We have test labs asking for a rig that fires a headform at dashboards and seat backs and can be set to any point of the interior under power. Plan on three a year. The test is ECE R21 annex 4: a rigid 165 mm headform with two accelerometers, a reduced mass of 6.8 kg at its centre, the centre of percussion at that same centre, and 24.1 km/h at the blow. Samples range from car dashboards to truck cabs. They stand on raised fixtures and come in by crane, so keep the space above them free.

The strike point has to cover heights from 1.8 to 3.4 m above the floor, 1.3 m sideways and 0.3 m fore and aft, and always lie at least 1.4 m ahead of the front edge of the rig's base. It gets moved a few dozen times a day, between shots. A full move on any axis may take five minutes, and a stored point must come back within 1 mm. If power or oil fails, nothing may drop or drift. Broken trim and dust will land on it. It gets 4 m of floor length and 5.2 m of headroom, on a concrete floor that we can drill. The hall crane lifts 4 t.

Labs give us 400 V three-phase, 4.2 kW for the rig, shop air at 6 bar, and oil at 160 bar but only 20 l/min. Controls and power pack stand apart and aren't your job. We have plate cutting to 4 m, bending, welding, turning, grinding of long weldments, paint, and milling on a table of about 1.8 by 1.4 m. Foundries, forges, moulders, gear cutters, heat treaters and the usual catalogue suppliers are within reach.

---

**1. Loads from the test and the hall**
- 24.1 km/h is 6.69 m/s, so a shot carries ½ × 6.8 × 6.69² = 152 J. For a hard blow I take 120 g: 6.8 × 120 × 9.81 = 8 kN.
- My mass estimates, to be weighed: 1.3 t on the lift, 4.2 t on the cross axis, 5.4 t on the travel axis.

**2. A column beside the sample**
- A portal would be stiffer, but its beam would stand where the crane brings the samples in. I use a column with a cantilevered carriage.
- Sideways travel is lowest, then cross, then lift. A telescoping carriage could replace the cross axis, but it would put a sliding joint at the end of the overhang.
- The pivot stands 855 mm ahead of the column's way. The head strikes 1,103 to 1,192 mm ahead of the pivot and 545 to 304 mm above it.
- The column is a 620 × 560 mm box of 25 mm S355. The carriage's moment, about 13 kN × 0.5 m = 6.5 kN m, bends it some 0.05 mm at the top pivot position, with the front opening ignored.

**3. Plain ways for a few moves a day**
- Rolling guides would need the same long true seats, and every blow would pass through their balls. Twenty bronze pads, 160 × 50 mm, slide on flat faces, with felt wipers against dust and a grease nipple each. Two bronze keys guide each axis with 0.15 mm play.
- With its clamps closed, a slide pad carries about (53 + 6 × 46) / 6 = 55 kN, or 7 MPa.
- The carriage is two plates tied round the column. Slotted shims behind four spacer tubes set 0.1 mm of play.

**4. Three self-locking screw drives**
- A ball screw would run back under load. Tr 40 × 7 has a lead angle of 3.5°, which locks at a friction of 0.1.
- Four-pole brake motors drive 20:1 worm gearboxes: 1,400 / 20 × 7 / 60 = 8.2 mm/s.
- At 1.1 kW the motor gives 7.5 N m. Times 20 × 0.7 × 0.33 × 2π / 0.007 m, that is 31 kN.

| Axis | Needed | Rated |
|---|---|---|
| Travel | 53 kN × 0.15 = 8 kN | 31 kN |
| Cross | 41 kN × 0.15 = 6 kN | 31 kN |
| Lift | 13 kN weight + about 3 kN friction | 21 kN |

- The lift has only 0.75 kW on purpose. Its screw, with a 32 mm root and 2.3 m free, buckles at about 40 kN if the carriage jams going down. The motor's peak is 32 kN, but its inverter gives only half of that downward, a factor of 2.5.
- Paired 30206 taper rollers take the thrust in a turned housing, so none passes through the gearbox. The lift nut has a safety nut. The screws lie open to dust, so a felt ring on each end of every nut wipes them.

**5. Clamps that close when the oil fails**
- Oil-applied clamps would let go with a burst hose. Sixteen disc-spring clamps pull 46 kN each, and oil releases them.
- Release compresses the springs 2 mm further, to about 55 kN. On an annulus of 4,418 mm² that takes 125 bar of the 160.
- Four hold the carriage: 4 × 46 × 2 faces × 0.1 = 37 kN, against 13 kN of weight plus the blow.

**6. A driven pendulum that strikes in free flight**
- Gravity would need a drop of 6.69² / 19.62 = 2.3 m. An arm of 1.23 m reaches that only near the bottom of its circle, where the sample isn't.
- Air could supply the energy, but it is too springy to meter the speed and then brake. A 40/22 hydraulic cylinder with a servo valve does both.
- If the drive stayed coupled at the blow, its inertia would count in the 6.8 kg. So the cylinder turns a yoke whose blocks push the arm's back. The valve stops the yoke within 68°, and the arm flies on for up to 12° on its own ball bearings.
- At 160 bar the cylinder pushes 20 kN on a lever of 140 to 200 mm: up to 4 kN m.
- A shot uses 221 mm × 1,257 mm² = 0.28 l at about 82 l/min, far above the supply. A 2 l accumulator gives it, falling to about 117 bar.
- If the head meets nothing, two dampers of 115 J each take the 152 J.

**7. Bringing the centre of percussion to the head**
- The arm is a hollow gooseneck in A356. Its walls are 8 mm at the root, 4 in the shank and 5 in the neck, to keep mass out of mid-length.
- A steel counterweight, 200 × 60 × 145 mm, sits under the hub. Summed over the pieces, I = 10.3 kg m² and m·d = 8.38 kg m. That gives 10.3 / 8.38 = 1.23 m, the head's radius, and 10.3 / 1.23² = 6.8 kg. Without the weight the first figure would be about 1.05 m.
- A steel sleeve in the head is turned down, and the weight's rear end cut back, to trim both values.

**8. Lines that follow three axes**
- Four conduits loop behind the bed. An energy chain of 315 mm bend radius feeds the carriage. The DN12 hoses are laid at 110 mm radius or more.
- Oil has its own steel blocks, apart from the terminals.

**Making, at three a year**
- *Bed and slide:* sand-cast grey iron, with drafted pockets and ribs under slots and pads. The 3 m bed is two halves, to fit the milling table.
- *Column:* laser-cut and welded. The 90 mm foot is machined before welding. The finished box fits no mill, so its ways are shimmed true, stitch welded and ground.
- *Carriage and steel cradle plates:* cut S355, with seats milled where pads, shims or housings need them. The cradle cheeks are 60 mm aluminium, milled. The cradle's base ends 2 mm short of the left cheek's outer face; flush with it, the base would touch the truss's sole and could be aligned only away from that side.
- *Clamps, housings, shaft, headform:* turned.
- *Arm:* sand-cast over one core, which leaves through five 80 mm windows; heat treated to T6, then machined.
- *Bought:* geared motors, screws with nuts, bearings, springs, cylinder, valves, accumulator, dampers, encoders, switches, chain and hoses.

**Assembly and service**
1. Join, level, grout and anchor the bed; put in the T-nuts.
2. Lower the slide; fit travel screw and drive.
3. Crane on the column; fit cross drive, clamps and pipes.
4. Tie the carriage plates round the column; hang the lift screw and fit its drive.
5. Add trusses, floor and side bracket.
6. Build the cradle on a bench, and trim the arm while it hangs free. Lift it in, align it, then ream and dowel it to the floor.
7. Fit boxes, chain and lines; bleed the clamps; prove the stops.

Pads, nuts and thrust bearings are greased through nipples. The headform comes off with one M12 screw behind a plug.

**Check against the brief**
- Strike height 1.8 to 3.4 m: met; 1.75 to 3.58 m with the arm anywhere from 68° to 80°.
- Sideways 1.3 m, fore and aft 0.3 m: met; 1.5 and 0.38 m.
- 1.4 m ahead of the base: met; 1.54 m with the column fully back.
- Full move in five minutes: met; 2,080 / 8.2 = 254 s on the lift.
- 1 mm return: missed as it stands. Each screw has an absolute encoder, but play in nuts and keys counts: the foot's keys alone let the head shift 2 × 0.15 / 590 × 2,340 = 1.2 mm. The controls must approach each point from one side, and springs must press the keys to one side of their slots, to take up the play alike; whether that brings the head back within 1 mm is to be tested.
- 165 mm headform with two accelerometers: met. Speed, 6.8 kg and percussion radius: to be tested and trimmed on each rig. Centre of percussion at the head's centre: missed by about 0.2 m.
- Holding without power or oil: met for the three axes by springs and self-locking screws, with the clamps' friction to be tested, and for the arm at rest by load-holding valves. Missed for the arm in mid-swing: it is loose on the yoke and can still coast or fall through 12°. A spring-applied brake between arm and yoke, open only from the shot until the arm is back on the blocks, must hold twice the arm's 8.38 × 9.81 = 82 N m; hub and levers stand 1.5 mm apart, so yoke and cradle must be widened for it. At full speed the arm still coasts into the dampers, so the controls must keep the fence locked until it rests; neither is in the model.
- Floor length 4 m: met; 3.28 m over bed and drive, under 3.6 m with the hose loop. Headroom 5.2 m: met; 4.69 m.
- Crane 4 t: met; the column weldment is about 2.6 t.
- 4.2 kW: met for the moves; (8 + 6 + 16) kN × 8.2 mm/s / (0.7 × 0.33) = 1.07 kW at the motors. With their efficiency of 77% assumed, 0.24 kW at 24 V and 0.07 kW for the brakes, that is 1.7 kW. Not shown for all three at rated load: 4.1 kW before the inverters' losses, so the controls must then run two at most.
- Oil at 20 l/min: met; the 0.28 l of a shot flow back into the accumulator in about 1 s.
- Free space above the samples: met while the arm is back; even with the column fully forward, the rig then reaches 1.0 m ahead of the base, 0.5 m short of the nearest strike point.
- Dust and broken trim: missed at the T-slots, which lie open and need scrapers. On the slide's ends these would hit the bed's rim, as the ends run up to 38 mm past the bed's slots; room for them must be found under the slide, among its cast pockets. Pads and nuts have wipers, to be tested.

**Trade-offs and open points**
- The gooseneck bows backward, so the centre of percussion has the right radius but lies about 0.2 m behind the head's centre. I estimate that up to 16% of a blow reaches the pivot, as a force along the radius. To cure this, the 12.6 kg counterweight must move about 0.16 × 8.38 / 12.6 = 0.11 m forward, where the front bar and the cradle's base are in its way: the bar must move, and base and floor must be set lower under the pivot. The arm then no longer falls back on the blocks by its own weight, so the yoke must throw it there by stopping sharply at home, to be tested.
- The arm's 4 mm walls are hard to feed with metal, so the first casting is X-rayed. Stress at the first window's edge is an estimated 100 MPa at the drive's peak, to be strain-gauged. As cast, A356 would yield at about 85 MPa, so the arm is heat treated to T6, for about 165. That covers a single load; the edge's fatigue life over repeated shots must be worked out before release.
- The counterweight clears the cradle's base by only 3.7 mm.

The model below doesn't have the arm's brake, the counterweight's new place, the slots' scrapers or the keys' springs yet. All four, and a cradle with room for the first two, must be settled before I release it.

design.py (build123d, millimetres) builds the pieces and their assembly, and ends with product, the parts list, where each made piece names the folder of its shop programs. Its other words: bodies: what moves as one, the first standing still; joins: how the copies of a body hold; joints: a tree, each at 0 in the pose drawn; stops: copies that meet at the end of a range; loops: pins that close a linkage; couples: gears, screws, belts and cables; cables: drawn only; order: each copy with the way it comes from, and how far; show: about six seconds of the product at work; stands: false if it is held, hung or bolted down; mounted: what a wall, door or bench holds; yearly: how many are made in a year; spec: the ratings, loads, sizes and flows of such a product; drives: what moves each axis; tools: tool points with their payload; tolerances: datums, sizes and fits that matter, by piece. Part 1 of 5:

FILE: design.py
"""Head impact positioning rig: a column on a cross slide lifts a cradle with a hydraulic pendulum."""
import math
from functools import cache
from typing import NamedTuple

from build123d import *


# ---------------------------------------------------------------- sizes
# Metric threads and socket cap screws, ISO 4762, class 10.9
PITCH = {4: 0.7, 5: 0.8, 6: 1, 8: 1.25, 10: 1.5, 12: 1.75, 16: 2, 20: 2.5}
CLEAR = {4: 4.5, 5: 5.5, 6: 6.6, 8: 9, 10: 11, 12: 13.5, 16: 17.5, 20: 22}
HEAD = {4: 7, 5: 8.5, 6: 10, 8: 13, 10: 16, 12: 18, 16: 24, 20: 30}
SOCKET = {4: 3, 5: 4, 6: 5, 8: 6, 10: 8, 12: 10, 16: 14, 20: 17}
COUNTERBORE = {6: 11, 8: 15, 10: 18, 12: 20}
G14, G14_PITCH, G12, G12_PITCH = 13.16, 1.337, 20.96, 1.814  # pipe threads G1/4 and G1/2
NIPPLE_PITCH, NIPPLE_SPOT = 1, 12  # grease nipples DIN 71412 A, M8 x 1
GREASE_NIPPLE_D = 8  # thread, major diameter
GREASE_NIPPLE_DEEP = 5.5  # length of the thread
GREASE_NIPPLE_AF = 9  # hexagon, across flats
GREASE_NIPPLE_BODY = 3  # height of the hexagon
GREASE_NIPPLE_ANGLE = 0  # the head's lean from the thread's axis
GREASE_NIPPLE_Z = 3  # height at which the head's axis leaves the thread's
GREASE_NIPPLE_OUT = 0  # along the head's axis to its foot
GREASE_NIPPLE_HEAD = 6.5  # diameter of the head's bead, which the coupler grips
LEAD_IN = 1
EDGE_BREAK = 0.4  # on the cut edges that hands meet; the programs cut it, and it isn't drawn
DIAMOND_GRIP, DIAMOND_PLAY, DIAMOND_LAND, DIAMOND_RELIEF = 0.05, 0.06, 3, 2.5  # of two pins in blind holes one is a diamond pin, pressed in so that it can't turn; it takes up 0.15 either way in their distance

# Bed, in two castings that the shop's table can take, bolted together and ground as one
BED_L, BED_W, BED_H = 3000, 1000, 150
SKIN, RIB, POCKET_R, POCKET_FILLET, POCKET_DRAFT = 45, 20, 12, 6, 1.5  # ribbed underside
BED_BAYS = {  # a rib lies under each slot, and the cross ribs are staggered
    (-468, -410): (32, 250, 750, 1250, 1468), (-390, -210): (32, 500, 1000, 1468), (-190, -10): (32, 300, 700, 1100, 1468),
    (10, 190): (32, 400, 800, 1200, 1468), (210, 390): (32, 500, 1000, 1468), (410, 468): (32, 250, 750, 1250, 1468),
}
SLOT_W, SLOT_DEEP, UNDERCUT_W, UNDERCUT_H = 22, 38, 38, 16  # T-slot DIN 650, size 22
SLOT_PITCH, SLOT_COUNT, SLOT_END = 200, 5, 1457
SLOT_ENTRY, SLOT_ENTRY_R = 44, 10  # the T-nuts go in and out through pockets at the ends of their slots
ANCHOR_X, ANCHOR_Y, CAP_D, CAP_WALL, CAP_PLAY, CAP_SEAT = (210, 750, 1290), 300, 50, 4, 0.3, 28  # holes for M20 floor anchors under flush caps
ANCHOR_BOSS, JACK_APART, JACK_L, JACK_KEY_HOLE, CAP_PULL = 70, 55, 50, 12, 6  # a boss goes down to the floor round each anchor and its levelling screw
LIFTING_PITCH, LIFTING_Z = 500, 110
BED_DOWEL, BED_DOWEL_L, BED_DOWEL_Y, BED_DOWEL_Z = 20, 50, 200, 60
JOINT_Y, JOINT_Z, JOINT_RIM, JOINT_SEAT = (-355, -100, 100, 355), 45, 30, (52, 66)  # four M20 pass through the joint from the right half's pockets

# Bronze pads and keys, alike on all three slides
PAD_L, PAD_W, PAD_T, PAD_R, PAD_SCREWS = 160, 50, 10, 10, ((-30, 0), (30, 0))
PAD_SEAT, SEAT_PLAY, WIPER_W = 5, 0.2, 5  # each pad lies in a milled seat, stands PAD_T proud of it, and has a felt wiper all round
PAD_H = PAD_SEAT + PAD_T
PAD_FEED, OIL_GROOVE, OIL_GROOVE_L, OIL_GROOVE_DEEP = 60, 4, 36, 1.5  # a nipple feeds each pad's grooves through the piece that carries it
KEY_L, KEY_W, KEY_H, KEY_SEAT, KEY_SCREWS = 70, 21.85, 35, 10, ((-18, 0), (18, 0))

COLUMN_X, COLUMN_Y, CARRIAGE_Z = 25, 15, 1690
TRAVEL, CROSS, LIFT, SWING, FLIGHT = 750, (-180, 200), (-800, 1280), 68, 12

# Slide
SLIDE_T, SLIDE_FRONT, SLIDE_REAR, SLIDE_WAIST, SLIDE_R, SLIDE_INNER_R = 130, -480, 760, 530, 60, 20
FRONT_LOBE, FRONT_LOBE_END, REAR_LOBE, REAR_LOBE_Y = 715, -125, 745, (300, 490)
SLIDE_SKIN = 55
SLIDE_BAYS = {  # a rib lies under each T-slot and each pad
    (-446, -260): (-397, -130, 130, 397), (-240, -50): (-397, -45, 397), (50, 184): (-397, -130, 130, 397),
    (216, 442): (-397, -45, 397), (468, 728): (-397, -240, 150, 397),
}
LOBE_BAYS = {  # outside the T-slots
    (-418, -275): (443, 685), (-215, -155): (443, 685), (-125, -50): (443, 495), (50, 184): (443, 495), (216, 305): (443, 495), (330, 428): (443, 715), (458, 728): (443, 502),
}
TUNNEL_W, TUNNEL_H = 56, 76  # for the travel screw
SLIDE_CLAMP_SPOTS = ((600, -2 * SLOT_PITCH), (600, -SLOT_PITCH), (650, 2 * SLOT_PITCH))
SLIDE_PAD_X, SLIDE_PAD_Y, SLIDE_KEY_X = 590, (-450, -245, 458), 420  # a pad lies beside each clamp's rod
CROSS_SLOT_X, CROSS_X, KEY_SLOT_DEEP = 420, -45, 30
KEY_SLOT_END = TRAVEL + SLIDE_KEY_X + KEY_L / 2  # the keys stop at the ends of their slot

# Screw drives, alike on all three slides
SCREW_D, SCREW_LEAD, SCREW_HEIGHT, JOURNAL_D, DRIVE_END_D, DRIVE_KEY, STUB_D = 40, 7, 60, 30, 25, 8, 12  # Tr 40 x 7
SEAL_LAND, RUN_OUT_D, RUN_OUT_L = 20, 32, 8  # the thread runs out in a groove, and the lip seal runs on a ground land
NUT_D, NUT_FLANGE_D, NUT_FLANGE_T, NUT_PILOT, NUT_L, NUT_PCD, NUT_FEED = 63, 95, 16, 12, 61, 78, 42
NUT_WIPER_D, NUT_WIPER_T = 60, 5  # a felt ring on each end of a nut wipes the screw
PILOT_PLAY, NUT_HOLE = 0.05, 63.5  # spigots sit in bored holes; the cross nut floats in the column's wall until it is set to its screw
THRUST_D, THRUST_L, LOCK_NUT_D, LOCK_NUT_T, SEAL_D, SEAL_T = 62, 34.5, 49, 20, 55, 7  # 30206 DF, KMT 6, lip seal
SLEEVE_THREAD, SLEEVE_PITCH, SLEEVE_BORE, SLEEVE_L, SLEEVE_PINS = 72, 1.5, 53, 18, (5, 62)  # screwed into the housing on the outer ring, with thread lock
SLEEVE_RELIEF = (THRUST_L - 1, THRUST_L + 3.15)
HOUSING_D, HOUSING_L, HOUSING_HOLE, HOUSING_SPIGOT_L, HOUSING_THROAT, SEAL_SEAT, HOUSING_FEED_ANGLE = 120, 62, 70, 15, 44, 9, 157.5
GEAR_SPIGOT, GEAR_SPIGOT_L, GEAR_PCD, GEAR_CENTRES, GEAR_HALF, GEAR_REACH, GEAR_RATIO = 80, 5, 95, 63, 72, 102, 20  # worm gearbox, size 63
GEAR_W, LIFT_GEAR_W, LIFT_GEAR_NECK, GEAR_BOSS, WORM_D, MOTOR_FACE = 112, 165, 55, 116, 30, 130
ROTOR_D, ROTOR_CORE, AIR_GAP = 70, (85, 185), 0.3
MOTOR_D, MOTOR_L, MOTOR_FLANGE, MOTOR_SHAFT, COWL_L, TERMINAL_W, TERMINAL_TOP, TERMINAL_AT = 152, 335, 120, 19, 100, 98, 120, 105  # IEC 80 with brake
ENCODER_D, ENCODER_L, ENCODER_FLANGE, ENCODER_FOOT, LIFT_ENCODER_L = 76, 30, 112, 5, 90
PLATE_T = 30
BLOCK_T, BLOCK_W, BLOCK_Z, BLOCK_HOLE, DISC_D, DISC_Z = 50, 180, 30, 116, 250, 170
TAIL_X, TAIL_T, TAIL_W, TAIL_FOOT, TAIL_R, TAIL_BOLTS, TAIL_BEARING = 1410, 40, 152, 25, 42, 62, (25, 52, 15)  # NU 205
TAIL_THROAT, TAIL_SHOULDER, TAIL_GROOVE, HUB_GROOVE, HUB_SHOULDER_D, HUB_SHORT = 46, 8, (55, 2.15), (23.9, 1.3), 28, 6.5  # grooves DIN 472 and DIN 471
TRAVEL_NUT_PLATE, LIFT_NUT_PLATE = (200, 130), (370, 63)
LIFT_PLATE_SCREWS, LIFT_PLATE_DOWELS_X, LIFT_PLATE_ROW, STOP_RELIEF = (78, 110, 142), 168, 48, (30, 8)
CROSS_PLATE_W, CROSS_PLATE_Z, CROSS_SCREW_L = 260, (170, 500), 710
STAND_T, STAND_X, STAND_Z = 10, (-480, -320, -220), (170, 615, 690)
GREY_BOX, CLAMP_VALVE, FEED_BOX, MAIN_BOX = (160, 300, 140), (80, 150, 55), (300, 115, 100), (120, 180, 135)
FEED_BLOCK, OIL_BLOCK, OIL_GALLERIES, CONDUIT_PITCH = (60, 100, 150), (100, 180, 60), (-32, 1, 32), 50  # oil has blocks of its own beside the electric boxes
SENSOR_W, SENSOR_H, SENSOR_SCREWS, LIMIT_LEAD = 40, 45, ((-14, -14), (14, 14)), 20  # limit switches trip LIMIT_LEAD before the stops
EARTH_LUG_T, EARTH_LUG_L, EARTH_BARREL = 2, 30, 7  # ring terminals M8 for 10 mm2

# Clamps: springs apply them, oil releases them
CLAMP_D, CLAMP_H, CLAMP_FLANGE_D, CLAMP_FLANGE_T, CLAMP_PCD = 105, 215, 145, 20, 128
COLLAR_D, COLLAR_T, FLANGE_PLAY, FLANGE_DRAW = 113, 10, 0.4, 0.1  # the flange is a loose ring that draws the body's collar down
SPRING_BORE, SPRING_D, SPRING_HOLE, SPRING_T, SPRING_PAIRS, SPRING_H = 81, 80, 41, 5, 12, 130  # DIN 2093 A80, 140 free
SPRING_SEAT_T, RELEASE = 4, 2  # a hardened washer lies under the stack, and the piston meets a shoulder after RELEASE
SPRING_TOP = SPRING_SEAT_T + SPRING_H
CLAMP_BORE, CLAMP_BORE_Z, LID_THREAD, LID_PITCH, RELIEF_D, RELIEF_Z = 85, SPRING_TOP - RELEASE, 90, 2, 91, (190, 196)
PISTON_T, STEM_D, STEM_TOP, STEM_GUIDE, PISTON_PLAY, ROD_D, ROD_HOLE = 30, 40, 275, 20, 0.1, 20, 21
LID_T, LID_Z, LID_THREAD_Z, LID_NECK_D, PORT_Z, PORT_FACE, PORT_PASSAGE_R = 30, 178, (192, 210), 86.5, 230, 50, 30
CORD, GROOVE_W, GROOVE_DEEP, PISTON_RING_Z, LID_RING_Z, STEM_RING_Z = 3, 4.15, 2.4, 149, 184, 188  # O-rings
RING_RUBBER = "rubber NBR 90 Shore A"  # hard, so that the oil doesn't press the rings into the play of piston and lid
ROD_TOP, ROD_PASSAGE, ROD_NUT_AF, ROD_NUT_T, ROD_NUT_H = 325, 25, 30, 18, 24
SLIDE_ROD_L, FOOT_ROD_L, BACK_ROD_L, TIE_ROD_L = 500, 460, 1050, 750
PIPE_D, PIPE_WALL, PIPE_R, BANJO_L, BANJO_REACH, BANJO_SOCKET = 12, 1.5, 30, 36, 32, 16
PIPE_STAND_OFF, PIPE_Z, CLIP_X, JOG_ANGLE = 12, 192, 548, 15

# Column
FOOT_W, FOOT_Y, FOOT_T = 990, (-320, 485), 90
FOOT_CLAMP_Y, FOOT_PAD_X, FOOT_PAD_Y, FOOT_KEY_Y, FOOT_LIFTING_X = (-240, 5, 385), 355, (-230, 5, 385), (-210, 380), 225
COLUMN_W, COLUMN_D, COLUMN_H, WALL_T = 620, 560, 3850, 25
# No mill takes the column, so its bow is not cut away: the ways are shimmed straight, parallel and square to the foot on the stress-relieved box, stitch welded and ground
WAY_STOCK, WAY_T, GRIND = 20, 19.5, 0.3  # the ways are drawn lying on the walls, without their shims
WALL_BEVEL, WAY_BEVEL = 15, 6  # weld preparations of the rear wall and the way plate
WAY_Z, WAY_SLOT_X, WAY_SLOT_Z, WAY_SLOT_END = 305, 130, (335, 3210), 30
OPENING_X, OPENING_Z, NOTCH_W, NOTCH_H = (-198, 77), (1400, 3760), 42, 100
SIDE_HOLES, SIDE_HOLE_D, SIDE_THREADS = ((-215, 3620), (105, 3620)), 56, ((-200, 685), (107, 685))
SIDE_SLOT_Y, SIDE_SLOT_W, SIDE_SLOT_Z, SIDE_NOTCH = -52, 36, (2400, 3570), (80, 3050)
REAR_WAY_W, REAR_WAY_Z, WAY_PAD_X = 70, (400, 3700), 265
DIAPHRAGM_T, DIAPHRAGM_Z, DIAPHRAGM_RIM = 15, (300, 850, 1350, 2200), 90
GUSSET_Y, GUSSET_W, GUSSET_H, GUSSET_LAND = (-155, 165), 180, 420, 25
CABLE_HOLE, CABLE_APART, CABLE_ENTRY, CABLE_EXIT = 60, 12, (-20, 380), (20, 130)
UPPER_STOP_X = 225
LIFT_X, LIFT_OUT = 140, 82  # the lift screw, from the column's middle and from the way
LIFT_BASE_X, LIFT_BASE_Y, BRACKET_T, BRACKET_H, BRACKET_STEP = (-70, 265), (-455, -105), 20, 283, (-335, -195, 195)
BRACKET_RIB_X, BRACKET_RIB, RIGHT_CHEEK_L, BRIDGE_T, BRIDGE_L, BRIDGE_HOLE = (35, 205), 130, 140, 12, 150, 118

# Energy chain and its brackets
CHAIN_X, CHAIN_DEEP, CHAIN_BAND, CHAIN_R, CHAIN_PITCH, RUNG_W, RUNG_T = (-175, 25), 70, 16, 315, 80, 26, 8
CHAIN_FOOT_Z, CHAIN_ARCH_Z, CHAIN_END_L, CHAIN_END_W = 720, 2985, 120, 250
ARM_TUBE, ARM_TUBE_WALL, ARM_TUBE_AT, ARM_BASE, ARM_BASE_T = 80, 5, (120, 390), 160, 15
UPRIGHT_T, UPRIGHT_X, UPRIGHT_Z = 10, (-200, -150, 175), (335, 460, 840)
MOUNT_W, MOUNT_WALL, MOUNT_Z = 120, 6, 930

# Carriage; heights from the front plate's lower edge, depths from the way
FRONT_X, FRONT_H, FRONT_T, FRONT_WINDOW, FRONT_WINDOW_R = (-375, 410), 1055, 40, ((-200, 70), (350, 850)), 50
NUT_NOTCH_W, NUT_NOTCH_H = 120, 150
BACK_W, BACK_Z, BACK_R, BACK_WINDOW, WAY_PLAY = 860, (-40, 1005), 50, ((-170, 170), (240, 700)), 0.1
CARRIAGE_PAD_Z, BACK_PAD_Z, CARRIAGE_KEY_Z = (100, 955), (100, 865), (70, 560)
TIE_X, TIE_Z, SPACER_D, SPACER_WALL = 337, (150, 410, 670, 930), 35, 6
SHIM_T, TUBE_SEAT, TUBE_SEAT_PLAY = 2, 3, 1  # slotted shims behind the spacer tubes are added or drawn out sideways to set WAY_PLAY
STOP_LUG, STOP_LUG_X, STOP_LUG_SCREWS = (80, 100, 50), 20, (22, 32)  # on the front plate's back; it lands on the sill of the column's opening
SIDE_BRACKET = [(-50, 10), (20, 10), (468, 900, 60), (728, 1120, 30), (728, 1240, 30), (610, 1297), (30, 1040), (-50, 1040)]
SIDE_BRACKET_WINDOWS = [
    [(640, 1190, 15), (465, 1130, 15), (465, 1060, 15), (640, 1120, 15)],
    [(385, 1105, 15), (235, 1040, 15), (235, 955, 15), (385, 1020, 15)],
    [(160, 1010, 15), (30, 950, 15), (30, 865, 15), (160, 925, 15)],
    [(390, 925, 15), (75, 790, 15), (228, 600, 15)],
    [(35, 700, 15), (195, 516, 15), (35, 190, 10)],
]
DUCT_W, DUCT_H, DUCT_WALL, DUCT_L = 60, 80, 3, 620
FLOOR_W, FLOOR_Z, FLOOR_END, FLOOR_NOTCH = 670, 100, -995, 64
TRUSS_X, FLANGE_T, FLANGE_W, FLANGE_BOLT, FLANGE_PITCH = 240, 15, 70, 50, 75
TRUSS = [(-65, 145), (-950, 145), (-950, 175), (-568, 774, 300), (-125, 982, 60), (-65, 982)]
TRUSS_WINDOWS = [[(-200, 850, 25), (-455, 725, 25), (-200, 320, 20)], [(-540, 665, 30), (-795, 255, 25), (-245, 255, 25)]]

# Cradle; sizes from the pivot, +y toward the column
PIVOT_AT = (-45, -855, 310)
CRADLE_GAP, CHEEK_T, CHEEK_FRONT, CHEEK_REAR, RIGHT_CHEEK_REAR = 260, 60, -130, 745, 670
CHEEK_FOOT, CHEEK_SEAM, CHEEK_NOSE, CHEEK_APEX = -150, 345, 400, (640, 1100)
BASE_RELIEF = 2  # keeps the cradle's base off the left truss's sole, so that it can be aligned both ways
CHEEK_BOLTS_Y, CHEEK_BOLT_REACH, CHEEK_DOWEL, CHEEK_DOWEL_L, CHEEK_DOWELS_Y = (-40, 190), 30, 16, 50, (70, 600)
WALL_DOWELS_Z = (-70, 50)  # take the cylinder's thrust from the rear wall into the cheeks
WELL_D, WASHER_D, WASHER_HOLE, WASHER_TIP, WASHER_T, DRILL_POINT = 25, 24.8, 17, 18, 6, 118  # seat washers lie in the drill's cone
BAR_H, BAR_PLAY, GUARD_T, GUARD_W, GUARD_RETURN, GUARD_Z, GUARD_R = 80, 1, 4, 206, 120, (-142, 375), 4
PIVOT_BEARING, PIVOT_BEARING_AT, PIVOT_FLOAT, PIVOT_GRIP = (60, 110, 34), 120, 0.3, 0.02  # BS2-2212-2RS
CUP_PLAY = 0.03  # G7: the inner ring is pressed on the shaft, and the housing then slides over the outer ring without force
CUP_D, CUP_L, CUP_FLANGE_D, CUP_FLANGE_T, CUP_PCD, CUP_THROAT = 140, 32, 200, 15, 170, 96
SHAFT_D, SHAFT_PLAY, SHAFT_COLLAR, SHAFT_NECK, SHAFT_PASSAGE, SHAFT_KEY, SPACER_RING_D = 65, 0.04, 72, 25, 30, (18, 8, 7, 4), 75  # keys DIN 6885
CHEEK_CABLE_AT, LEAD_HOLE, LEAD_APART = (-65, 230), 14, 2.5  # for the accelerometers' leads
LEAD_OFF_CHEEK, LEAD_LOOP_AT, LEAD_LOOP_R = 14, (-20, 510), 25  # they are tied up the cheek beside the drive lever, and their loop hangs above its sweep
LEAD_BEHIND_ARM, LEAD_BESIDE_ARM = 100, 95  # from the shank's axis to where the loop begins
DRAIN_AT, PLUG_AT, SPEED_SENSOR_Y, SPEED_SENSOR, MANIFOLD_AT, MANIFOLD = (330, 255), (630, 740), -102, (70, 80, 70), (610, 1000), (130, 120, 140)
SPARE_THREAD_AT = (-75, -105)

# Arm and its cylinder
SHANK_L, SHANK_LEAN, RISE, NECK_L, NECK_UP, KNEE_R, NECK_R = 950, 22, 290, 250, 12, 160, 135
ARM_ROWS = [(0, 176, 146, 8), (300, 164, 144, 4), (950, 138, 140, 4), (1200, 142, 140, 5), (1340, 146, 144, 5), (1450, 166, 160, 5)]  # way along, depth, width, wall
ARM_EDGE, ARM_CROWN, ARM_DRAFT, ARM_HOLES, ARM_HOLE_D = 26, 4, 2, (300, 900, 1330), 9
ARM_ROOT, ARM_WEB, ARM_WINDOWS, ARM_WINDOW_D = 90, (12, 250), (380, 580, 840, 1090, 1250), 80
TIP_T, TIP_BOSS_D, TIP_BOSS_L = 12, 32, 24
HUB_R, HUB_W, HUB_BOSS_R, HUB_STEP, HUB_CORE = 95, 160, 62, 4, 86
ARM_BEARING, ARM_BEARING_AT, SUPPORT_WASHER = (65, 100, 18), 60, (85, 3.5)  # the arm turns freely on the shaft, on two 6013-2RS
GATE_AT, GATE_W, GATE_H, GATE_PAD = 740, 70, 12, 2  # the ingate is milled off on this pad

# A steel counterweight on a flat under the hub brings the centre of percussion out to the radius of the headform's centre. Sizes from the pivot, toward the column
HUB_FLAT, FLAT_DRAFT = 72, 1.2
WEIGHT_ENDS, WEIGHT_W, WEIGHT_T, WEIGHT_BEVEL = (-95, 50), 200, 60, 32  # its rear end is cut back at calibration
WEIGHT_SCREWS_AT, WEIGHT_WELL_D, WEIGHT_PINS_AT, WEIGHT_DOWEL, WEIGHT_DOWEL_L = (-35, 40), 32, (15, 40), 12, 40

# The cylinder turns a yoke, whose blocks push the arm's back; when the yoke is braked, the arm flies on by itself. Sizes toward the shank's back and along it
LEVER, LEVER_ANGLE, LEVER_R, LEVER_T, PIN_D, DRIVE_PIN_L = 200, 28, 55, 20, 25, 200
PUSH_BACK, PUSH_ALONG, PUSH_R, PUSH_GAP, PUSH_SCREWS = (90, 168), (115, 190), 10, 28, ((104, 176), (154, 130))
PUSH_PAD_ALONG, PUSH_PAD_W = (125, 180), 100
DAMPER_D, DAMPER_L, DAMPER_BACK, DAMPER_STUD, TAIL_LUG = 50, 54, 120, 11, (146, 30)  # the hub's tail meets two dampers at the end of the flight
LUG_R, LUG_T, BUSH_D, BUSH_L = 32, 30, 28, 25
REAR_PIN, RAM_BORE, RAM_TUBE, RAM_ROD, RAM_CLOSED, RAM_STROKE = (655, -55), 40, 52, 22, 495, 240
FORK_D, FORK_W, FORK_SLOT, FORK_NECK, EYE_D, EYE_W = 60, 65, 33, 46, 54, 25

# Headform: rigid, 165 across, to ECE R21 annex 4. With arm and counterweight it has that test's reduced mass of 6.8 kg at its centre
HEAD_D, HEAD_SKIRT, HEAD_GRIP = 165, 20, 82
HEAD_BORE, HEAD_SHELL, HEAD_ROOF = 145, 7, 75
TRIM_D, TRIM_BORE, PLUG_D, PLUG_GRIP, PLUG_SEAT, PLUG_PULL = 41.5, 12.5, 26, 0.05, 95, 5  # the trim sleeve is turned down at calibration
HEAD_DOWEL, HEAD_DOWEL_L, HEAD_DOWEL_PLAY, HEAD_DOWEL_ANGLES, PICKUP_AT = 5, 16, 0.03, (-45, 45), 30  # the dowels fit one way only

# ---------------------------------------------------------------- helpers
UP, DOWN, LEFT, RIGHT, FORE, AFT = (0, 0, 1), (0, 0, -1), (-1, 0, 0), (1, 0, 0), (0, -1, 0), (0, 1, 0)
BASE = (Align.CENTER, Align.CENTER, Align.MIN)
HERE = Location()


def spot(at, up=UP, x=None):
    return Location(Plane(at, x_dir=x or (AFT if abs(up[0]) > 0.9 else RIGHT), z_dir=up))


def side(x):
    """A plate that stands along y, its left face at x."""
    return spot((x, 0, 0), RIGHT)


def facing(y):
    """A plate that faces forward, its back at y."""
    return spot((0, y, 0), FORE)


def point(frame, *at):
    return tuple((frame * Pos(*at)).position)


def way(frame, along=UP):
    return tuple((frame * Pos(*along)).position - frame.position)


def both(size):
    return (-size, size)


def grid(xs, ys):
    return [(x, y) for x in xs for y in ys]


def polar(radius, angle):
    return (radius * math.cos(math.radians(angle)), radius * math.sin(math.radians(angle)))


def circle_of(count, pcd, start=0):
    return [polar(pcd / 2, start + 360 * k / count) for k in range(count)]


def outline(corners):
    """A face through corners (x, y), or (x, y, radius) where they are rounded."""
    face = Face(Wire.make_polygon([c[:2] for c in corners]))
    for x, y, radius in (c for c in corners if len(c) > 2):
        face = face.fillet_2d(radius, [face.vertices().sort_by_distance((x, y, 0))[0]])
    return face


def panel(xs, ys, radius=0):
    return outline([(xs[i], ys[j], radius)[: 3 if radius else 2] for i, j in ((0, 0), (1, 0), (1, 1), (0, 1))])


def section(*corners):
    """Half the section of a round piece, from corners (diameter, z)."""
    return Face(Wire.make_polygon([(d / 2, 0, z) for d, z in corners]))


def barrel(d, low, high, at=HERE, mode=Mode.ADD):
    with Locations(at * Pos(0, 0, low)):
        Cylinder(d / 2, high - low, align=BASE, mode=mode)


def hexagon(across, low, high, at=HERE, mode=Mode.ADD):
    face = outline(circle_of(6, across / math.cos(math.radians(30))))
    extrude(at * Pos(0, 0, low) * face, amount=high - low, dir=way(at), mode=mode)


class Drilled(NamedTuple):
    """A hole: drilled to depth, perhaps flat-bottomed or reamed, perhaps tapped for the length of thread."""
    at: tuple
    along: tuple
    d: float
    depth: float
    flat: bool = False
    ream: bool = False
    tap: float = 0
    thread: float = 0
    pitch: float = 0


def tapped(m, at, along, thread, through=False, pitch=None):
    pitch = pitch or PITCH[m]
    step = 0.05 if m - pitch < 13 else 0.25  # stock drills
    return Drilled(at, along, round(round((m - pitch) / step) * step, 2), thread if through else math.ceil(thread + 3 * pitch), tap=m, thread=thread, pitch=pitch)


def drill(holes):
    """Cuts the holes, their threads at the major diameter."""
    steps = [(hole, *step) for hole in holes for step in ((hole.tap, 0, hole.thread), (hole.d, hole.thread, hole.depth))]
    add([Solid.make_cylinder(d / 2, end - start, Plane(hole.at, z_dir=hole.along).offset(start)) for hole, d, start, end in steps if end > start], mode=Mode.SUBTRACT)


def cone_height(outer, inner=0):
    return (outer - inner) / 2 / math.tan(math.radians(DRILL_POINT / 2))


def drill_points(holes):
    add([Solid.make_cone(hole.d / 2, 0, cone_height(hole.d), Plane(hole.at, z_dir=hole.along).offset(hole.depth)) for hole in holes], mode=Mode.SUBTRACT)


class Bolts(NamedTuple):
    """Cap screws that pass through grip and enter the piece behind their seats; z of a seat points to the head."""
    name: str
    m: int
    length: int
    grip: float
    seats: list
    sunk: float = 0

    def some(self, first, count):
        return self._replace(seats=self.seats[first : first + count])

    def threads(self, frame, through=0):
        reach = math.ceil(self.length - self.grip + self.sunk + 2 * PITCH[self.m])
        seats = [frame.inverse() * seat for seat in self.seats]
        return [tapped(self.m, point(s, 0, 0, 0), way(s, DOWN), through or reach, bool(through)) for s in seats]

    def passages(self, frame, low=0, high=None):
        high = high or self.grip
        sunk = self.sunk if high == self.grip else 0
        holes = []
        for s in (frame.inverse() * seat for seat in self.seats):
            holes += [Drilled(point(s, 0, 0, high), way(s, DOWN), COUNTERBORE[self.m], sunk, flat=True)] if sunk else []
            holes += [Drilled(point(s, 0, 0, high - sunk), way(s, DOWN), CLEAR[self.m], high - sunk - low)]
        return holes

    def fitted(self):
        return [seat * Pos(0, 0, self.grip - self.sunk) * make_cap_screw(self.m, self.length) for seat in self.seats]


ALL_BOLTS = []


def bolts(name, m, length, grip, faces, points, sunk=0):
    faces = faces if isinstance(faces, list) else [faces]
    ALL_BOLTS.append(Bolts(name, m, length, grip, [face * Pos(*p) for face in faces for p in points], sunk))
    return ALL_BOLTS[-1]


class Dowels(NamedTuple):
    """Pins that fix a bracket once it is aligned and screwed down; they are driven in flush through grip, and z of a seat points to that face."""
    name: str
    d: int
    length: int
    grip: float
    seats: list

    def holes(self, frame, low=None, high=None):
        """Reamed holes: blind in the piece behind the seats, or from high to low in the grip."""
        low, high = (self.grip - self.length - 2, 0) if low is None else (low, high or self.grip)
        return [Drilled(point(s, 0, 0, high), way(s, DOWN), self.d, high - low, ream=True) for s in (frame.inverse() * seat for seat in self.seats)]

    def fitted(self):
        return [seat * Pos(0, 0, self.grip - self.length) * make_dowel(self.d, self.length) for seat in self.seats]


ALL_DOWELS = []


def dowels(name, d, length, grip, face, points):
    ALL_DOWELS.append(Dowels(name, d, length, grip, [face * Pos(*p) for p in points]))
    return ALL_DOWELS[-1]


def nipple_hole(frame, nipple, depth):
    at = frame.inverse() * nipple
    return tapped(GREASE_NIPPLE_D, point(at, 0, 0, 0), way(at, DOWN), GREASE_NIPPLE_DEEP + 2.5, pitch=NIPPLE_PITCH)._replace(depth=depth)


def spot_faced_nipple_holes(frame, nipple, depth):
    """A nipple's hole in a round face."""
    hole = nipple_hole(frame, nipple, depth)
    return [Drilled(tuple(Vector(hole.at) - Vector(hole.along)), hole.along, NIPPLE_SPOT, 1, flat=True), hole]


def feed_holes(frame, nipples, thick):
    """From each nipple through the piece to its pad's seat; a thick piece is drilled from both sides."""
    way_in = thick - PAD_SEAT
    if way_in < 8 * GREASE_NIPPLE_D:
        return [nipple_hole(frame, nipple, way_in) for nipple in nipples]
    holes = [nipple_hole(frame, nipple, way_in / 2) for nipple in nipples]
    return holes + [Drilled(tuple(Vector(h.at) + Vector(h.along) * way_in), tuple(-Vector(h.along)), h.d, way_in / 2) for h in holes]


def seat_face(length, width):
    return panel(both((length + SEAT_PLAY) / 2), both((width + SEAT_PLAY) / 2), PAD_R)


def pad_seats(pads, frame, size=(PAD_L, PAD_W)):
    add([frame.inverse() * pad * Solid.extrude(seat_face(*size), (0, 0, PAD_SEAT)) for pad in pads], mode=Mode.SUBTRACT)


def key_seats(keys, frame):
    for key in keys:
        with Locations(frame.inverse() * key):
            add(key_pocket(), mode=Mode.SUBTRACT)


@cache
def key_pocket():
    return Solid.extrude(panel(both(KEY_L / 2), both(SLOT_W / 2), SLOT_W / 2 - 0.5), (0, 0, KEY_SEAT))


def cast_pockets(bays, depth, *bosses):
    """The drafted pockets of an underside; each bay lists where its two rims end and its cross ribs stand."""
    pockets = []
    for xs, ys in [((a + RIB / 2 * (a != ribs[0]), b - RIB / 2 * (b != ribs[-1])), ys) for ys, ribs in bays.items() for a, b in zip(ribs, ribs[1:])]:
        lean = depth * math.tan(math.radians(POCKET_DRAFT))
        floor = Pos(0, 0, depth) * panel((xs[0] + lean, xs[1] - lean), (ys[0] + lean, ys[1] - lean), POCKET_R - lean)
        pocket = Solid.make_loft([panel(xs, ys, POCKET_R).outer_wire(), floor.outer_wire()], ruled=True)
        pocket = pocket.cut(*bosses).solid() if bosses else pocket
        pockets.append(pocket.fillet(POCKET_FILLET, pocket.faces().sort_by(Axis.Z)[-1].edges()))
    return pockets


# ---------------------------------------------------------------- where the links and their fittings stand
BEDS = [Rot(0, 0, 180), HERE]
ANCHORS, JACKS = grid(ANCHOR_X, both(ANCHOR_Y)), grid([x + JACK_APART for x in ANCHOR_X], both(ANCHOR_Y))
BED_PINS = [spot((-BED_DOWEL_L / 2, y, BED_DOWEL_Z), RIGHT) for y in both(BED_DOWEL_Y)]
SLIDE = Pos(COLUMN_X, 0, BED_H + PAD_T)
SLIDE_TOP = SLIDE * Pos(0, 0, SLIDE_T)
FOOT = SLIDE_TOP * Pos(0, COLUMN_Y, PAD_T)
COLUMN = FOOT * Pos(0, 0, FOOT_T)
WAY_Y = COLUMN_D / 2 + WAY_T
CARRIAGE = Pos(COLUMN_X, COLUMN_Y - WAY_Y, CARRIAGE_Z)
CRADLE = CARRIAGE * Pos(*PIVOT_AT)
ARM = CRADLE * side(0)

# Column
INNER_X, INNER_Y, WALL_H = COLUMN_W / 2 - WALL_T, COLUMN_D / 2 - WALL_T, COLUMN_H - PLATE_T
SIDE_WALLS = [COLUMN * side(-COLUMN_W / 2), COLUMN * side(INNER_X)]
FRONT_WALL, REAR_WALL = COLUMN * facing(-INNER_Y), COLUMN * facing(COLUMN_D / 2)
WAY_PLATE = COLUMN * facing(-COLUMN_D / 2)
REAR_WAYS = [COLUMN * spot((x, COLUMN_D / 2, 0), AFT, LEFT) for x in both(WAY_PAD_X)]
TOP_PLATE = COLUMN * Pos(0, 0, WALL_H)
GUSSETS = [COLUMN * (spot((-COLUMN_W / 2, y, 0), AFT, LEFT) if x < 0 else spot((COLUMN_W / 2, y + WALL_T, 0), FORE)) for x in (-1, 1) for y in GUSSET_Y]
LIFT_BASE = COLUMN * Pos(0, 0, COLUMN_H)
LIFT_Y = -WAY_Y - LIFT_OUT
LIFT_CHEEKS = [LIFT_BASE * Pos(0, 0, PLATE_T) * side(x) for x in (LIFT_BASE_X[0], LIFT_BASE_X[1] - BRACKET_T)]
LIFT_BRIDGE = LIFT_BASE * Pos(0, 0, PLATE_T + BRACKET_H)
COLUMN_BACK = COLUMN * spot((0, COLUMN_D / 2, 0), AFT, LEFT)
CHAIN_BASE = COLUMN_BACK * Pos(-ARM_TUBE_AT[0], ARM_TUBE_AT[1])

# Carriage
FRONT_FACE = -PAD_T - FRONT_T
BACK_Y = 2 * WAY_Y + WAY_PLAY + PAD_T
FRONT_PLATE, BACK_PLATE = CARRIAGE * facing(-PAD_T), CARRIAGE * facing(BACK_Y + PLATE_T)
SIDE_PLATE = CARRIAGE * side(FRONT_X[0] - WALL_T)
FLOOR = CARRIAGE * Pos(0, 0, FLOOR_Z)
FLOOR_TOP = FLOOR_Z + PLATE_T
TRUSSES = [CARRIAGE * side(-TRUSS_X - WALL_T), CARRIAGE * side(TRUSS_X)]
FLANGE_X = TRUSS_X + FLANGE_W / 2 - 5
POST_L, SOLE_L = TRUSS[-1][1] - FLOOR_TOP, FRONT_FACE - FLANGE_T - TRUSS[1][0]
POSTS = [CARRIAGE * spot((s * FLANGE_X, FRONT_FACE, FLOOR_TOP + POST_L / 2), FORE, (s, 0, 0)) for s in (-1, 1)]
SOLES = [CARRIAGE * spot((s * FLANGE_X, TRUSS[1][0] + SOLE_L / 2, FLOOR_TOP), UP, (s, 0, 0)) for s in (-1, 1)]
DUCT_RUN = Vector(0, SIDE_BRACKET[5][0] - SIDE_BRACKET[6][0], SIDE_BRACKET[5][1] - SIDE_BRACKET[6][1])
DUCT = CARRIAGE * spot(Vector(FRONT_X[0] - WALL_T / 2, *SIDE_BRACKET[6]) + DUCT_RUN / 2, tuple(Vector(RIGHT).cross(DUCT_RUN).normalized()), tuple(DUCT_RUN))
CHAIN_MID = sum(CHAIN_X) / 2
MOUNT = CARRIAGE * spot((CHAIN_MID, BACK_Y + PLATE_T, MOUNT_Z), AFT, LEFT)
CHAIN_NEAR = BACK_Y + PLATE_T + MOUNT_W - WAY_Y + CHAIN_DEEP / 2  # the falling run, from the column's middle
CHAIN_FAR = CHAIN_NEAR + 2 * CHAIN_R
CHAIN_HEAD_Z = MOUNT.position.Z - COLUMN.position.Z - CHAIN_END_L / 2
CHAIN = COLUMN * side(CHAIN_X[0])
UPRIGHT_Y = CHAIN_FAR + CHAIN_DEEP / 2
UPRIGHT = COLUMN * facing(UPRIGHT_Y + UPRIGHT_T)
ARM_TUBE_L = UPRIGHT_Y - COLUMN_D / 2 - ARM_BASE_T

# Cradle
CHEEK_X = CRADLE_GAP / 2
CHEEKS = [CRADLE * side(-CHEEK_X - CHEEK_T), CRADLE * side(CHEEK_X)]
CRADLE_BASE = CRADLE * Pos(0, 0, CHEEK_FOOT - PLATE_T)
CRADLE_WALL = CRADLE * facing(CHEEK_REAR)
FRONT_BAR = CRADLE * Pos(0, CHEEK_FRONT + PLATE_T / 2, CHEEK_FOOT)
GUARD = CRADLE * Pos(CHEEK_X + 2, 0, 0) * facing(CHEEK_FRONT)
CUPS = [CRADLE * spot((-CHEEK_X, 0, 0), RIGHT), CRADLE * spot((CHEEK_X, 0, 0), LEFT)]
SLOPE = math.atan2(CHEEK_APEX[1] - CHEEK_NOSE, CHEEK_APEX[0] - CHEEK_FRONT)


def slope_at(y):
    return CHEEK_NOSE + (y - CHEEK_FRONT) * math.tan(SLOPE)


# Arm and cylinder
KNEE = Vector(*polar(SHANK_L, 90 - SHANK_LEAN))
NAPE = KNEE + Vector(0, RISE)
TIP = NAPE + Vector(*polar(NECK_L, 180 - NECK_UP))
HEADFORM = ARM * spot(TIP, (*polar(1, 180 - NECK_UP), 0), (*polar(1, 90 - NECK_UP), 0))
LUG_AT = polar(LEVER, LEVER_ANGLE)
RAM_RUN = Vector(0, LUG_AT[0] - REAR_PIN[0], LUG_AT[1] - REAR_PIN[1])
RAM = CRADLE * spot((0, *REAR_PIN), tuple(RAM_RUN.cross(Vector(RIGHT)).normalized()), tuple(RAM_RUN))
RAM_OUT = RAM_RUN.length - RAM_CLOSED
RAM_PORTS = (FORK_NECK + 30, RAM_CLOSED - FORK_NECK - 60)
FORK_PIN = CRADLE * spot((FORK_W / 2, *REAR_PIN), RIGHT)
SHANK = Rot(0, 0, -SHANK_LEAN)  # y runs along the shank, x points to its back
YOKE, EYE = ARM * SHANK, polar(LEVER, LEVER_ANGLE + SHANK_LEAN)
LEVER_AT = ARM_BEARING_AT + ARM_BEARING[2] + SUPPORT_WASHER[1]
PUSH_L = LEVER_AT - PUSH_GAP / 2
LEVERS = [YOKE * Pos(0, 0, z) for z in (-LEVER_AT - LEVER_T, LEVER_AT)]
PUSH_BLOCKS = [YOKE * Pos(0, 0, z) for z in (-LEVER_AT, PUSH_GAP / 2)]
DAMPERS = [block * spot((DAMPER_BACK, PUSH_ALONG[0], PUSH_L / 2), FORE) for block in PUSH_BLOCKS]
SHAFT_KEYS = [spot((0, SHAFT_KEY[3] - SHAFT_D / 2, z), FORE, UP) for z in both(LEVER_AT + LEVER_T / 2 - 1)]
CHEEK_PINS = [[cheek * spot((y, CHEEK_SEAM - CHEEK_DOWEL_L / 2, CHEEK_T / 2), AFT) for cheek in CHEEKS] for y in CHEEK_DOWELS_Y]
HEAD_DOWELS = [polar((HEAD_D + HEAD_BORE) / 4, angle) for angle in HEAD_DOWEL_ANGLES]
PICKUPS = [HEADFORM * Pos(0, y, HEAD_ROOF) for y in both(PICKUP_AT)]
WEIGHT_SEAT = spot((0, -HUB_FLAT, 0), FORE)  # on the arm; z points away from the hub
WEIGHT = ARM * WEIGHT_SEAT
WEIGHT_SCREWS, WEIGHT_PINS = (grid([x], both(y)) for x, y in (WEIGHT_SCREWS_AT, WEIGHT_PINS_AT))

# Screw drives: z runs from the plate out through the gearbox, y toward the motor
DRIVE_BLOCK = side(-BED_L / 2 - BLOCK_T)
DRIVE_DISC = side(-BED_L / 2 - BLOCK_T - PLATE_T)
SCREW_Z = BED_H + SCREW_HEIGHT
CROSS_PLATE = Pos(COLUMN_X + CROSS_X, 0, 0) * facing(SLIDE_REAR + PLATE_T)
DRIVES = [
    spot((DRIVE_DISC.position.X, 0, SCREW_Z), LEFT, FORE),
    spot((COLUMN_X + CROSS_X, SLIDE_REAR + PLATE_T, COLUMN.position.Z + SCREW_HEIGHT), AFT, UP),
    LIFT_BASE * Pos(LIFT_X, LIFT_Y, PLATE_T),
]
GEAR_SIZES = [(0, GEAR_W), (0, GEAR_W), (LIFT_GEAR_NECK, LIFT_GEAR_W)]
GEARS = [drive * Pos(0, 0, HOUSING_L) for drive in DRIVES]
MOTORS = [gear * spot((GEAR_CENTRES, MOTOR_FACE, neck + width / 2), AFT, RIGHT) for gear, (neck, width) in zip(GEARS, GEAR_SIZES)]
ENCODERS = [gear * Pos(0, 0, neck + width) for gear, (neck, width) in zip(GEARS, GEAR_SIZES)] + [CRADLE * side(CHEEK_X + CHEEK_T)]
TAIL = side(TAIL_X - TAIL_T / 2) * Pos(0, BED_H)
TAIL_SEAT = spot((TAIL_X - TAIL_T / 2 + TAIL_SHOULDER, 0, SCREW_Z), RIGHT)
NUT_PLATES = [SLIDE * side(-SLIDE_WAIST - PLATE_T) * Pos(0, SCREW_HEIGHT - PAD_T), CARRIAGE * Pos(LIFT_X, -LIFT_OUT, FRONT_H)]
NUTS = [NUT_PLATES[0] * spot((0, 0, 0), DOWN, LEFT), COLUMN_BACK * Pos(-CROSS_X, SCREW_HEIGHT), NUT_PLATES[1] * spot((0, 0, 0), DOWN) * Rot(0, 0, -60)]
SCREW_LENGTHS = [TAIL_SEAT.position.X - DRIVES[0].position.X, CROSS_SCREW_L, DRIVES[2].position.Z - NUTS[2].position.Z - LIFT[0] + NUT_NOTCH_H]
NUT_NIPPLE = spot((0, NUT_D / 2 - 1, NUT_FEED), AFT)
HOUSING_NIPPLE = Rot(0, 0, HOUSING_FEED_ANGLE) * spot((HOUSING_D / 2 - 1, 0, THRUST_L / 2), RIGHT)  # feeds the groove between the two rollers

# Pads and keys: z points to the way, x of a pad to its feed
SLIDE_PADS = [SLIDE * spot((x, y, PAD_SEAT), DOWN, (-x, 0, 0)) for x, y in grid(both(SLIDE_PAD_X), SLIDE_PAD_Y)]
FOOT_PADS = [FOOT * spot((x, y, PAD_SEAT), DOWN, FORE) for x, y in grid(both(FOOT_PAD_X), FOOT_PAD_Y)]
FRONT_PADS = [CARRIAGE * spot((x, -PAD_H, z), AFT, (0, 0, z - FRONT_H / 2)) for x, z in grid(both(WAY_PAD_X), CARRIAGE_PAD_Z)]
BACK_PADS = [CARRIAGE * spot((x, BACK_Y + PAD_SEAT, z), FORE, DOWN) for x, z in grid(both(WAY_PAD_X), BACK_PAD_Z)]
PADS = SLIDE_PADS + FOOT_PADS + FRONT_PADS + BACK_PADS
SLIDE_NIPPLES, FOOT_NIPPLES, FRONT_NIPPLES, BACK_NIPPLES = ([pad * spot((PAD_FEED, 0, PAD_SEAT - thick), DOWN) for pad in pads]
                                                            for pads, thick in ((SLIDE_PADS, SLIDE_T), (FOOT_PADS, FOOT_T), (FRONT_PADS, FRONT_T), (BACK_PADS, PLATE_T)))
STOP_LUG_AT = CARRIAGE * spot((STOP_LUG_X, -PAD_H, COLUMN.position.Z + OPENING_Z[0] - CARRIAGE_Z - LIFT[0] + STOP_LUG[1] / 2), AFT, LEFT)
SLIDE_KEYS = [SLIDE * spot((x, SLOT_PITCH, KEY_SEAT), DOWN) for x in both(SLIDE_KEY_X)]
FOOT_KEYS = [FOOT * spot((CROSS_X, y, KEY_SEAT), DOWN, AFT) for y in FOOT_KEY_Y]
FRONT_KEYS = [CARRIAGE * spot((WAY_SLOT_X, -PAD_T - KEY_SEAT, z), AFT, UP) for z in CARRIAGE_KEY_Z]

# The cross keys stop on either side of a land that breaks their slot
KEY_LAND = (COLUMN_Y + FOOT_KEY_Y[0] + CROSS[1] + KEY_L / 2, COLUMN_Y + FOOT_KEY_Y[1] + CROSS[0] - KEY_L / 2)

# Clamps: x points to the oil port. A lid is tightened on its shoulder; the body is then turned in its loose flange until the port faces the pipe
SLIDE_CLAMPS = [SLIDE_TOP * spot((s * x, y, 0), UP, (s, 0, 0)) for s in (-1, 1) for x, y in SLIDE_CLAMP_SPOTS]
FOOT_CLAMPS = [COLUMN * spot((s * CROSS_SLOT_X, y, 0), UP, (s, 0, 0)) for s in (-1, 1) for y in FOOT_CLAMP_Y]
BACK_CLAMPS = [CARRIAGE * spot((s * TIE_X, BACK_Y + PLATE_T, z), AFT, (s, 0, 0)) for s in (-1, 1) for z in (TIE_Z[0], TIE_Z[3])]
CLAMPS = SLIDE_CLAMPS + FOOT_CLAMPS + BACK_CLAMPS

T_NUTS = [spot((c.position.X, c.position.Y, BED_H)) for c in SLIDE_CLAMPS] + [spot((c.position.X, c.position.Y, SLIDE_TOP.position.Z), UP, AFT) for c in FOOT_CLAMPS]
TIES = [CARRIAGE * spot((x, BACK_Y + PLATE_T, z), AFT) for x, z in grid(both(TIE_X), TIE_Z[1:3])]
TIE_SPAN = BACK_Y + PLATE_T - FRONT_FACE
BANJO_RUNS = [FORE] * 6 + [AFT] * 6 + [UP, DOWN] * 2
BANJOS = [spot(point(c, PORT_FACE, 0, PORT_Z), way(c, RIGHT), run) for c, run in zip(CLAMPS, BANJO_RUNS)]
ELBOWS = (5, 6, 9, 15)  # these end their lines, the others are tees
TEES = [k for k in range(len(CLAMPS)) if k not in ELBOWS]
PIPE_ENDS = [Vector(point(banjo, 0, 0, BANJO_L / 2)) for banjo in BANJOS]
CLIPS = [spot((COLUMN_X + x, SLIDE_FRONT, PIPE_Z), FORE) for x in both(CLIP_X)]


def pipe_from(k, along):
    return spot(PIPE_ENDS[k] + Vector(along) * BANJO_SOCKET, along)


def pipe_length(k):
    return round((PIPE_ENDS[k + 1] - PIPE_ENDS[k]).length - 2 * BANJO_SOCKET, 1)


# Boxes, valves and sensors
STAND = Pos(COLUMN_X, 0, 0) * facing(SLIDE_REAR + STAND_T)
GREY_BOX_AT = STAND * spot(((STAND_X[0] + STAND_X[1]) / 2, STAND_Z[2] - GREY_BOX[1] / 2, 0), DOWN, LEFT)
STOP_BUTTON_AT = GREY_BOX_AT * Pos(0, 70, GREY_BOX[2])
CLAMP_VALVE_AT = STAND * Pos((STAND_X[1] + STAND_X[2]) / 2, STAND_Z[1] - 30, STAND_T)
FEED_BOX_AT = spot((290, BED_W / 2, 75), AFT, LEFT)
FEED_BLOCK_AT = spot((650, BED_W / 2, 75), AFT, LEFT)
MAIN_BOX_AT, OIL_BLOCK_AT = (UPRIGHT * Pos(x, UPRIGHT_Z[0] + MAIN_BOX[1] / 2 + 5, UPRIGHT_T) for x in (10, -110))
LIMITS = [
    *[spot((x, BED_W / 2, BED_H - 22), AFT, turn) for x, turn in zip(both(TRAVEL + SLIDE_WAIST - LIMIT_LEAD), (UP, RIGHT))],
    *[SLIDE_TOP * Pos(FOOT_W / 2 - 25, COLUMN_Y + FOOT_Y[1] + CROSS[1] + SENSOR_W / 2 + 3, 0), SLIDE_TOP * Pos(FOOT_W / 2 + SENSOR_W / 2 + 3, COLUMN_Y + FOOT_Y[1] + CROSS[0] + SENSOR_W / 2 + 5, 0)],
    *[COLUMN_BACK * Pos(150, CARRIAGE_Z - COLUMN.position.Z + z + reach + s * (SENSOR_W / 2 + 3)) for z, reach, s in zip(BACK_Z, LIFT, (-1, 1))],
]
EARTHS = [spot((520, BED_W / 2, 40), AFT, LEFT), SLIDE * spot((-295, SLIDE_REAR, 40), AFT, UP), COLUMN_BACK * spot((105, 300, 0), UP, AFT), CARRIAGE * spot((-85, BACK_Y + PLATE_T, 825), AFT)]
GROMMETS = [REAR_WALL * spot((*CABLE_ENTRY, 0), DOWN), TOP_PLATE * Pos(*CABLE_EXIT, PLATE_T)]
LEAD_GROMMET = CHEEKS[1] * spot((*CHEEK_CABLE_AT, 0), DOWN)
MANIFOLD_FACE = CRADLE * spot((-CHEEK_X, *MANIFOLD_AT), RIGHT)
ACCUMULATOR = MANIFOLD_FACE * spot((0, -MANIFOLD[1] / 2, 80), FORE)
SPEED_SENSOR_AT = CRADLE * spot((-CHEEK_X - CHEEK_T / 2, SPEED_SENSOR_Y, slope_at(SPEED_SENSOR_Y)), (0, -math.sin(SLOPE), math.cos(SLOPE)))
PLUG_FACE = CRADLE * spot((-CHEEK_X - CHEEK_T, *PLUG_AT), LEFT, FORE)
DRAIN = CRADLE * spot((-CHEEK_X - CHEEK_T, *DRAIN_AT), LEFT, FORE)
SOCKET_AT = CRADLE * spot((CHEEK_X + 2 + GUARD_W, CHEEK_FRONT + 65, 20), RIGHT)

# ---------------------------------------------------------------- screwed joints
CLAMP_SCREWS, NUT_SCREWS = circle_of(8, CLAMP_PCD, 22.5), circle_of(6, NUT_PCD)
GEAR_SCREWS, ACROSS = circle_of(4, GEAR_PCD, 45), circle_of(2, GEAR_PCD)
SLIDE_CLAMP_BOLTS = bolts("Slide clamp screw", 8, 35, CLAMP_FLANGE_T, SLIDE_CLAMPS, CLAMP_SCREWS)
FOOT_CLAMP_BOLTS = bolts("Foot clamp screw", 8, 35, CLAMP_FLANGE_T, FOOT_CLAMPS, CLAMP_SCREWS)
BACK_CLAMP_BOLTS = bolts("Back clamp screw", 8, 35, CLAMP_FLANGE_T, BACK_CLAMPS, CLAMP_SCREWS)
SLIDE_PAD_BOLTS = bolts("Slide pad screw", 6, 16, PAD_H, SLIDE_PADS, PAD_SCREWS, 9)
FOOT_PAD_BOLTS = bolts("Foot pad screw", 6, 16, PAD_H, FOOT_PADS, PAD_SCREWS, 9)
FRONT_PAD_BOLTS = bolts("Front pad screw", 6, 16, PAD_H, FRONT_PADS, PAD_SCREWS, 9)
BACK_PAD_BOLTS = bolts("Back pad screw", 6, 16, PAD_H, BACK_PADS, PAD_SCREWS, 9)
SLIDE_KEY_BOLTS = bolts("Slide key screw", 8, 40, KEY_H, SLIDE_KEYS, KEY_SCREWS, 9)
FOOT_KEY_BOLTS = bolts("Foot key screw", 8, 40, KEY_H, FOOT_KEYS, KEY_SCREWS, 9)
FRONT_KEY_BOLTS = bolts("Front key screw", 8, 40, KEY_H, FRONT_KEYS, KEY_SCREWS, 9)

JOINT_BOLTS = bolts("Bed joint screw", 20, 60, JOINT_RIM, side(0), grid(JOINT_Y, [JOINT_Z]))
BED_END = spot((-BED_L / 2, 0, 0), LEFT, FORE)
DISC_BOLTS = bolts("Drive disc screw", 16, 110, BLOCK_T + PLATE_T, BED_END, grid(both(40), [85]) + grid(both(68), [122]))
DISC_DOWELS = dowels("Drive disc dowel", 12, 100, BLOCK_T + PLATE_T, BED_END, grid(both(32), [125]))
TAIL_SCREWS = bolts("Tail bracket screw", 12, 45, TAIL_FOOT, Pos(TAIL_X, 0, BED_H), grid([7], both(TAIL_BOLTS)))
TAIL_DOWELS = dowels("Tail bracket dowel", 8, 40, TAIL_FOOT, Pos(TAIL_X, 0, BED_H), grid([-11], both(TAIL_BOLTS)))
CROSS_PLATE_BOLTS = bolts("Cross plate screw", 16, 55, PLATE_T, CROSS_PLATE * spot((0, 0, PLATE_T), DOWN, LEFT), grid(both(85), (198, 260)))
CROSS_PLATE_DOWELS = dowels("Cross plate dowel", 12, 50, PLATE_T, CROSS_PLATE * spot((0, 0, PLATE_T), DOWN, LEFT), grid(both(110), [229]))
HOUSING_BOLTS = [bolts(f"{axis} housing screw", 10, 45, PLATE_T, drive * spot((0, 0, 0), DOWN), circle_of(4, GEAR_PCD)) for axis, drive in zip(("Travel", "Cross", "Lift"), DRIVES)]
GEAR_BOLTS = [bolts(f"{axis} gearbox screw", 8, 110, PLATE_T + HOUSING_L, gear * spot((0, 0, 0), DOWN), GEAR_SCREWS) for axis, gear in zip(("Travel", "Cross", "Lift"), GEARS)]
ENCODER_BOLTS = [bolts(f"{axis} encoder screw", 6, 16, ENCODER_FOOT, face, ACROSS) for axis, face in zip(("Travel", "Cross", "Lift", "Swing"), ENCODERS)]
NUT_BOLTS = [bolts(f"{axis} nut screw", 8, 35, NUT_FLANGE_T, nut, NUT_SCREWS) for axis, nut in zip(("Travel", "Cross", "Lift"), NUTS)]
TRAVEL_PLATE_BOLTS = bolts("Travel nut plate screw", 12, 50, PLATE_T, NUT_PLATES[0] * spot((0, 0, PLATE_T), DOWN, LEFT), grid(both(75), (-25, 55)))
TRAVEL_PLATE_DOWELS = dowels("Travel nut plate dowel", 12, 50, PLATE_T, NUT_PLATES[0] * spot((0, 0, PLATE_T), DOWN, LEFT), grid(both(75), [15]))
LIFT_PLATE_BOLTS = bolts("Lift nut plate screw", 16, 55, PLATE_T, NUT_PLATES[1], [(s * x, LIFT_PLATE_ROW) for s, x in grid((-1, 1), LIFT_PLATE_SCREWS)])
LIFT_PLATE_DOWELS = dowels("Lift nut plate dowel", 12, 50, PLATE_T, NUT_PLATES[1], grid(both(LIFT_PLATE_DOWELS_X), [LIFT_PLATE_ROW]))
LIFT_BASE_BOLTS = bolts("Lift base screw", 16, 55, PLATE_T, LIFT_BASE, grid((-10, 200), (-215, -140)))
LIFT_BASE_DOWELS = dowels("Lift base dowel", 12, 50, PLATE_T, LIFT_BASE, grid((-10, 200), [-178]))
BRIDGE_BOLTS = bolts("Lift bridge screw", 8, 25, BRIDGE_T, LIFT_BRIDGE, grid((LIFT_BASE_X[0] + BRACKET_T / 2, LIFT_BASE_X[1] - BRACKET_T / 2), (-430, -360)))

UPPER_STOPS = bolts("Upper stop screw", 16, 16, 0, CARRIAGE * facing(0), grid(both(UPPER_STOP_X), [FRONT_H + LIFT[1] + HEAD[16] / 2]))
STOP_LUG_BOLTS = bolts("Stop lug screw", 12, 55, STOP_LUG[2], STOP_LUG_AT, grid(*map(both, STOP_LUG_SCREWS)), 13)

FLANGE_SCREWS = grid([TRUSS_X + FLANGE_BOLT - FLANGE_X], [FLANGE_PITCH * k for k in range(-5, 6)])
POST_BOLTS = bolts("Truss post screw", 12, 35, FLANGE_T, POSTS, FLANGE_SCREWS)
SOLE_BOLTS = bolts("Truss sole screw", 12, 35, FLANGE_T, SOLES, FLANGE_SCREWS)
SIDE_BOLTS = bolts("Side bracket screw", 12, 30, WALL_T, CARRIAGE * spot((FRONT_X[0], -PAD_T - FRONT_T / 2, 0), LEFT, FORE), grid([0], (45, 280, 540, 800, 1005)), 13)
DUCT_BOLTS = bolts("Duct screw", 6, 16, DUCT_WALL, DUCT, grid(both(220), [0]))
MOUNT_BOLTS = bolts("Chain mount screw", 8, 20, MOUNT_WALL, MOUNT, grid(both(75), both(30)))
CHAIN_SCREWS = grid(both(CHAIN_END_W / 2 - 12), both(30))
CHAIN_HEAD_BOLTS = bolts("Chain head screw", 6, 16, RUNG_T, MOUNT * Pos(0, 0, MOUNT_W), CHAIN_SCREWS)
CHAIN_FOOT_BOLTS = bolts("Chain foot screw", 6, 16, RUNG_T, UPRIGHT * Pos(CHAIN_MID, CHAIN_FOOT_Z + CHAIN_END_L / 2, UPRIGHT_T), CHAIN_SCREWS)
CHAIN_BASE_BOLTS = bolts("Chain bracket screw", 12, 35, ARM_BASE_T, CHAIN_BASE, grid(both(60), both(60)))

UNDER_CRADLE = CRADLE * spot((0, 0, CHEEK_FOOT), DOWN, LEFT)
CRADLE_BOLTS = bolts("Cradle screw", 16, 55, PLATE_T, UNDER_CRADLE * Pos(0, 0, PLATE_T), grid(both(100), (-40, 300, 640)))
CRADLE_DOWELS = dowels("Cradle dowel", 16, 50, PLATE_T, UNDER_CRADLE * Pos(0, 0, PLATE_T), grid([0], (-40, 640)))
CHEEK_FOOT_BOLTS = bolts("Cheek foot screw", 12, 40, PLATE_T, UNDER_CRADLE, grid(both(CHEEK_X + CHEEK_T / 2)[::-1], range(-90, 711, 200)), 13)
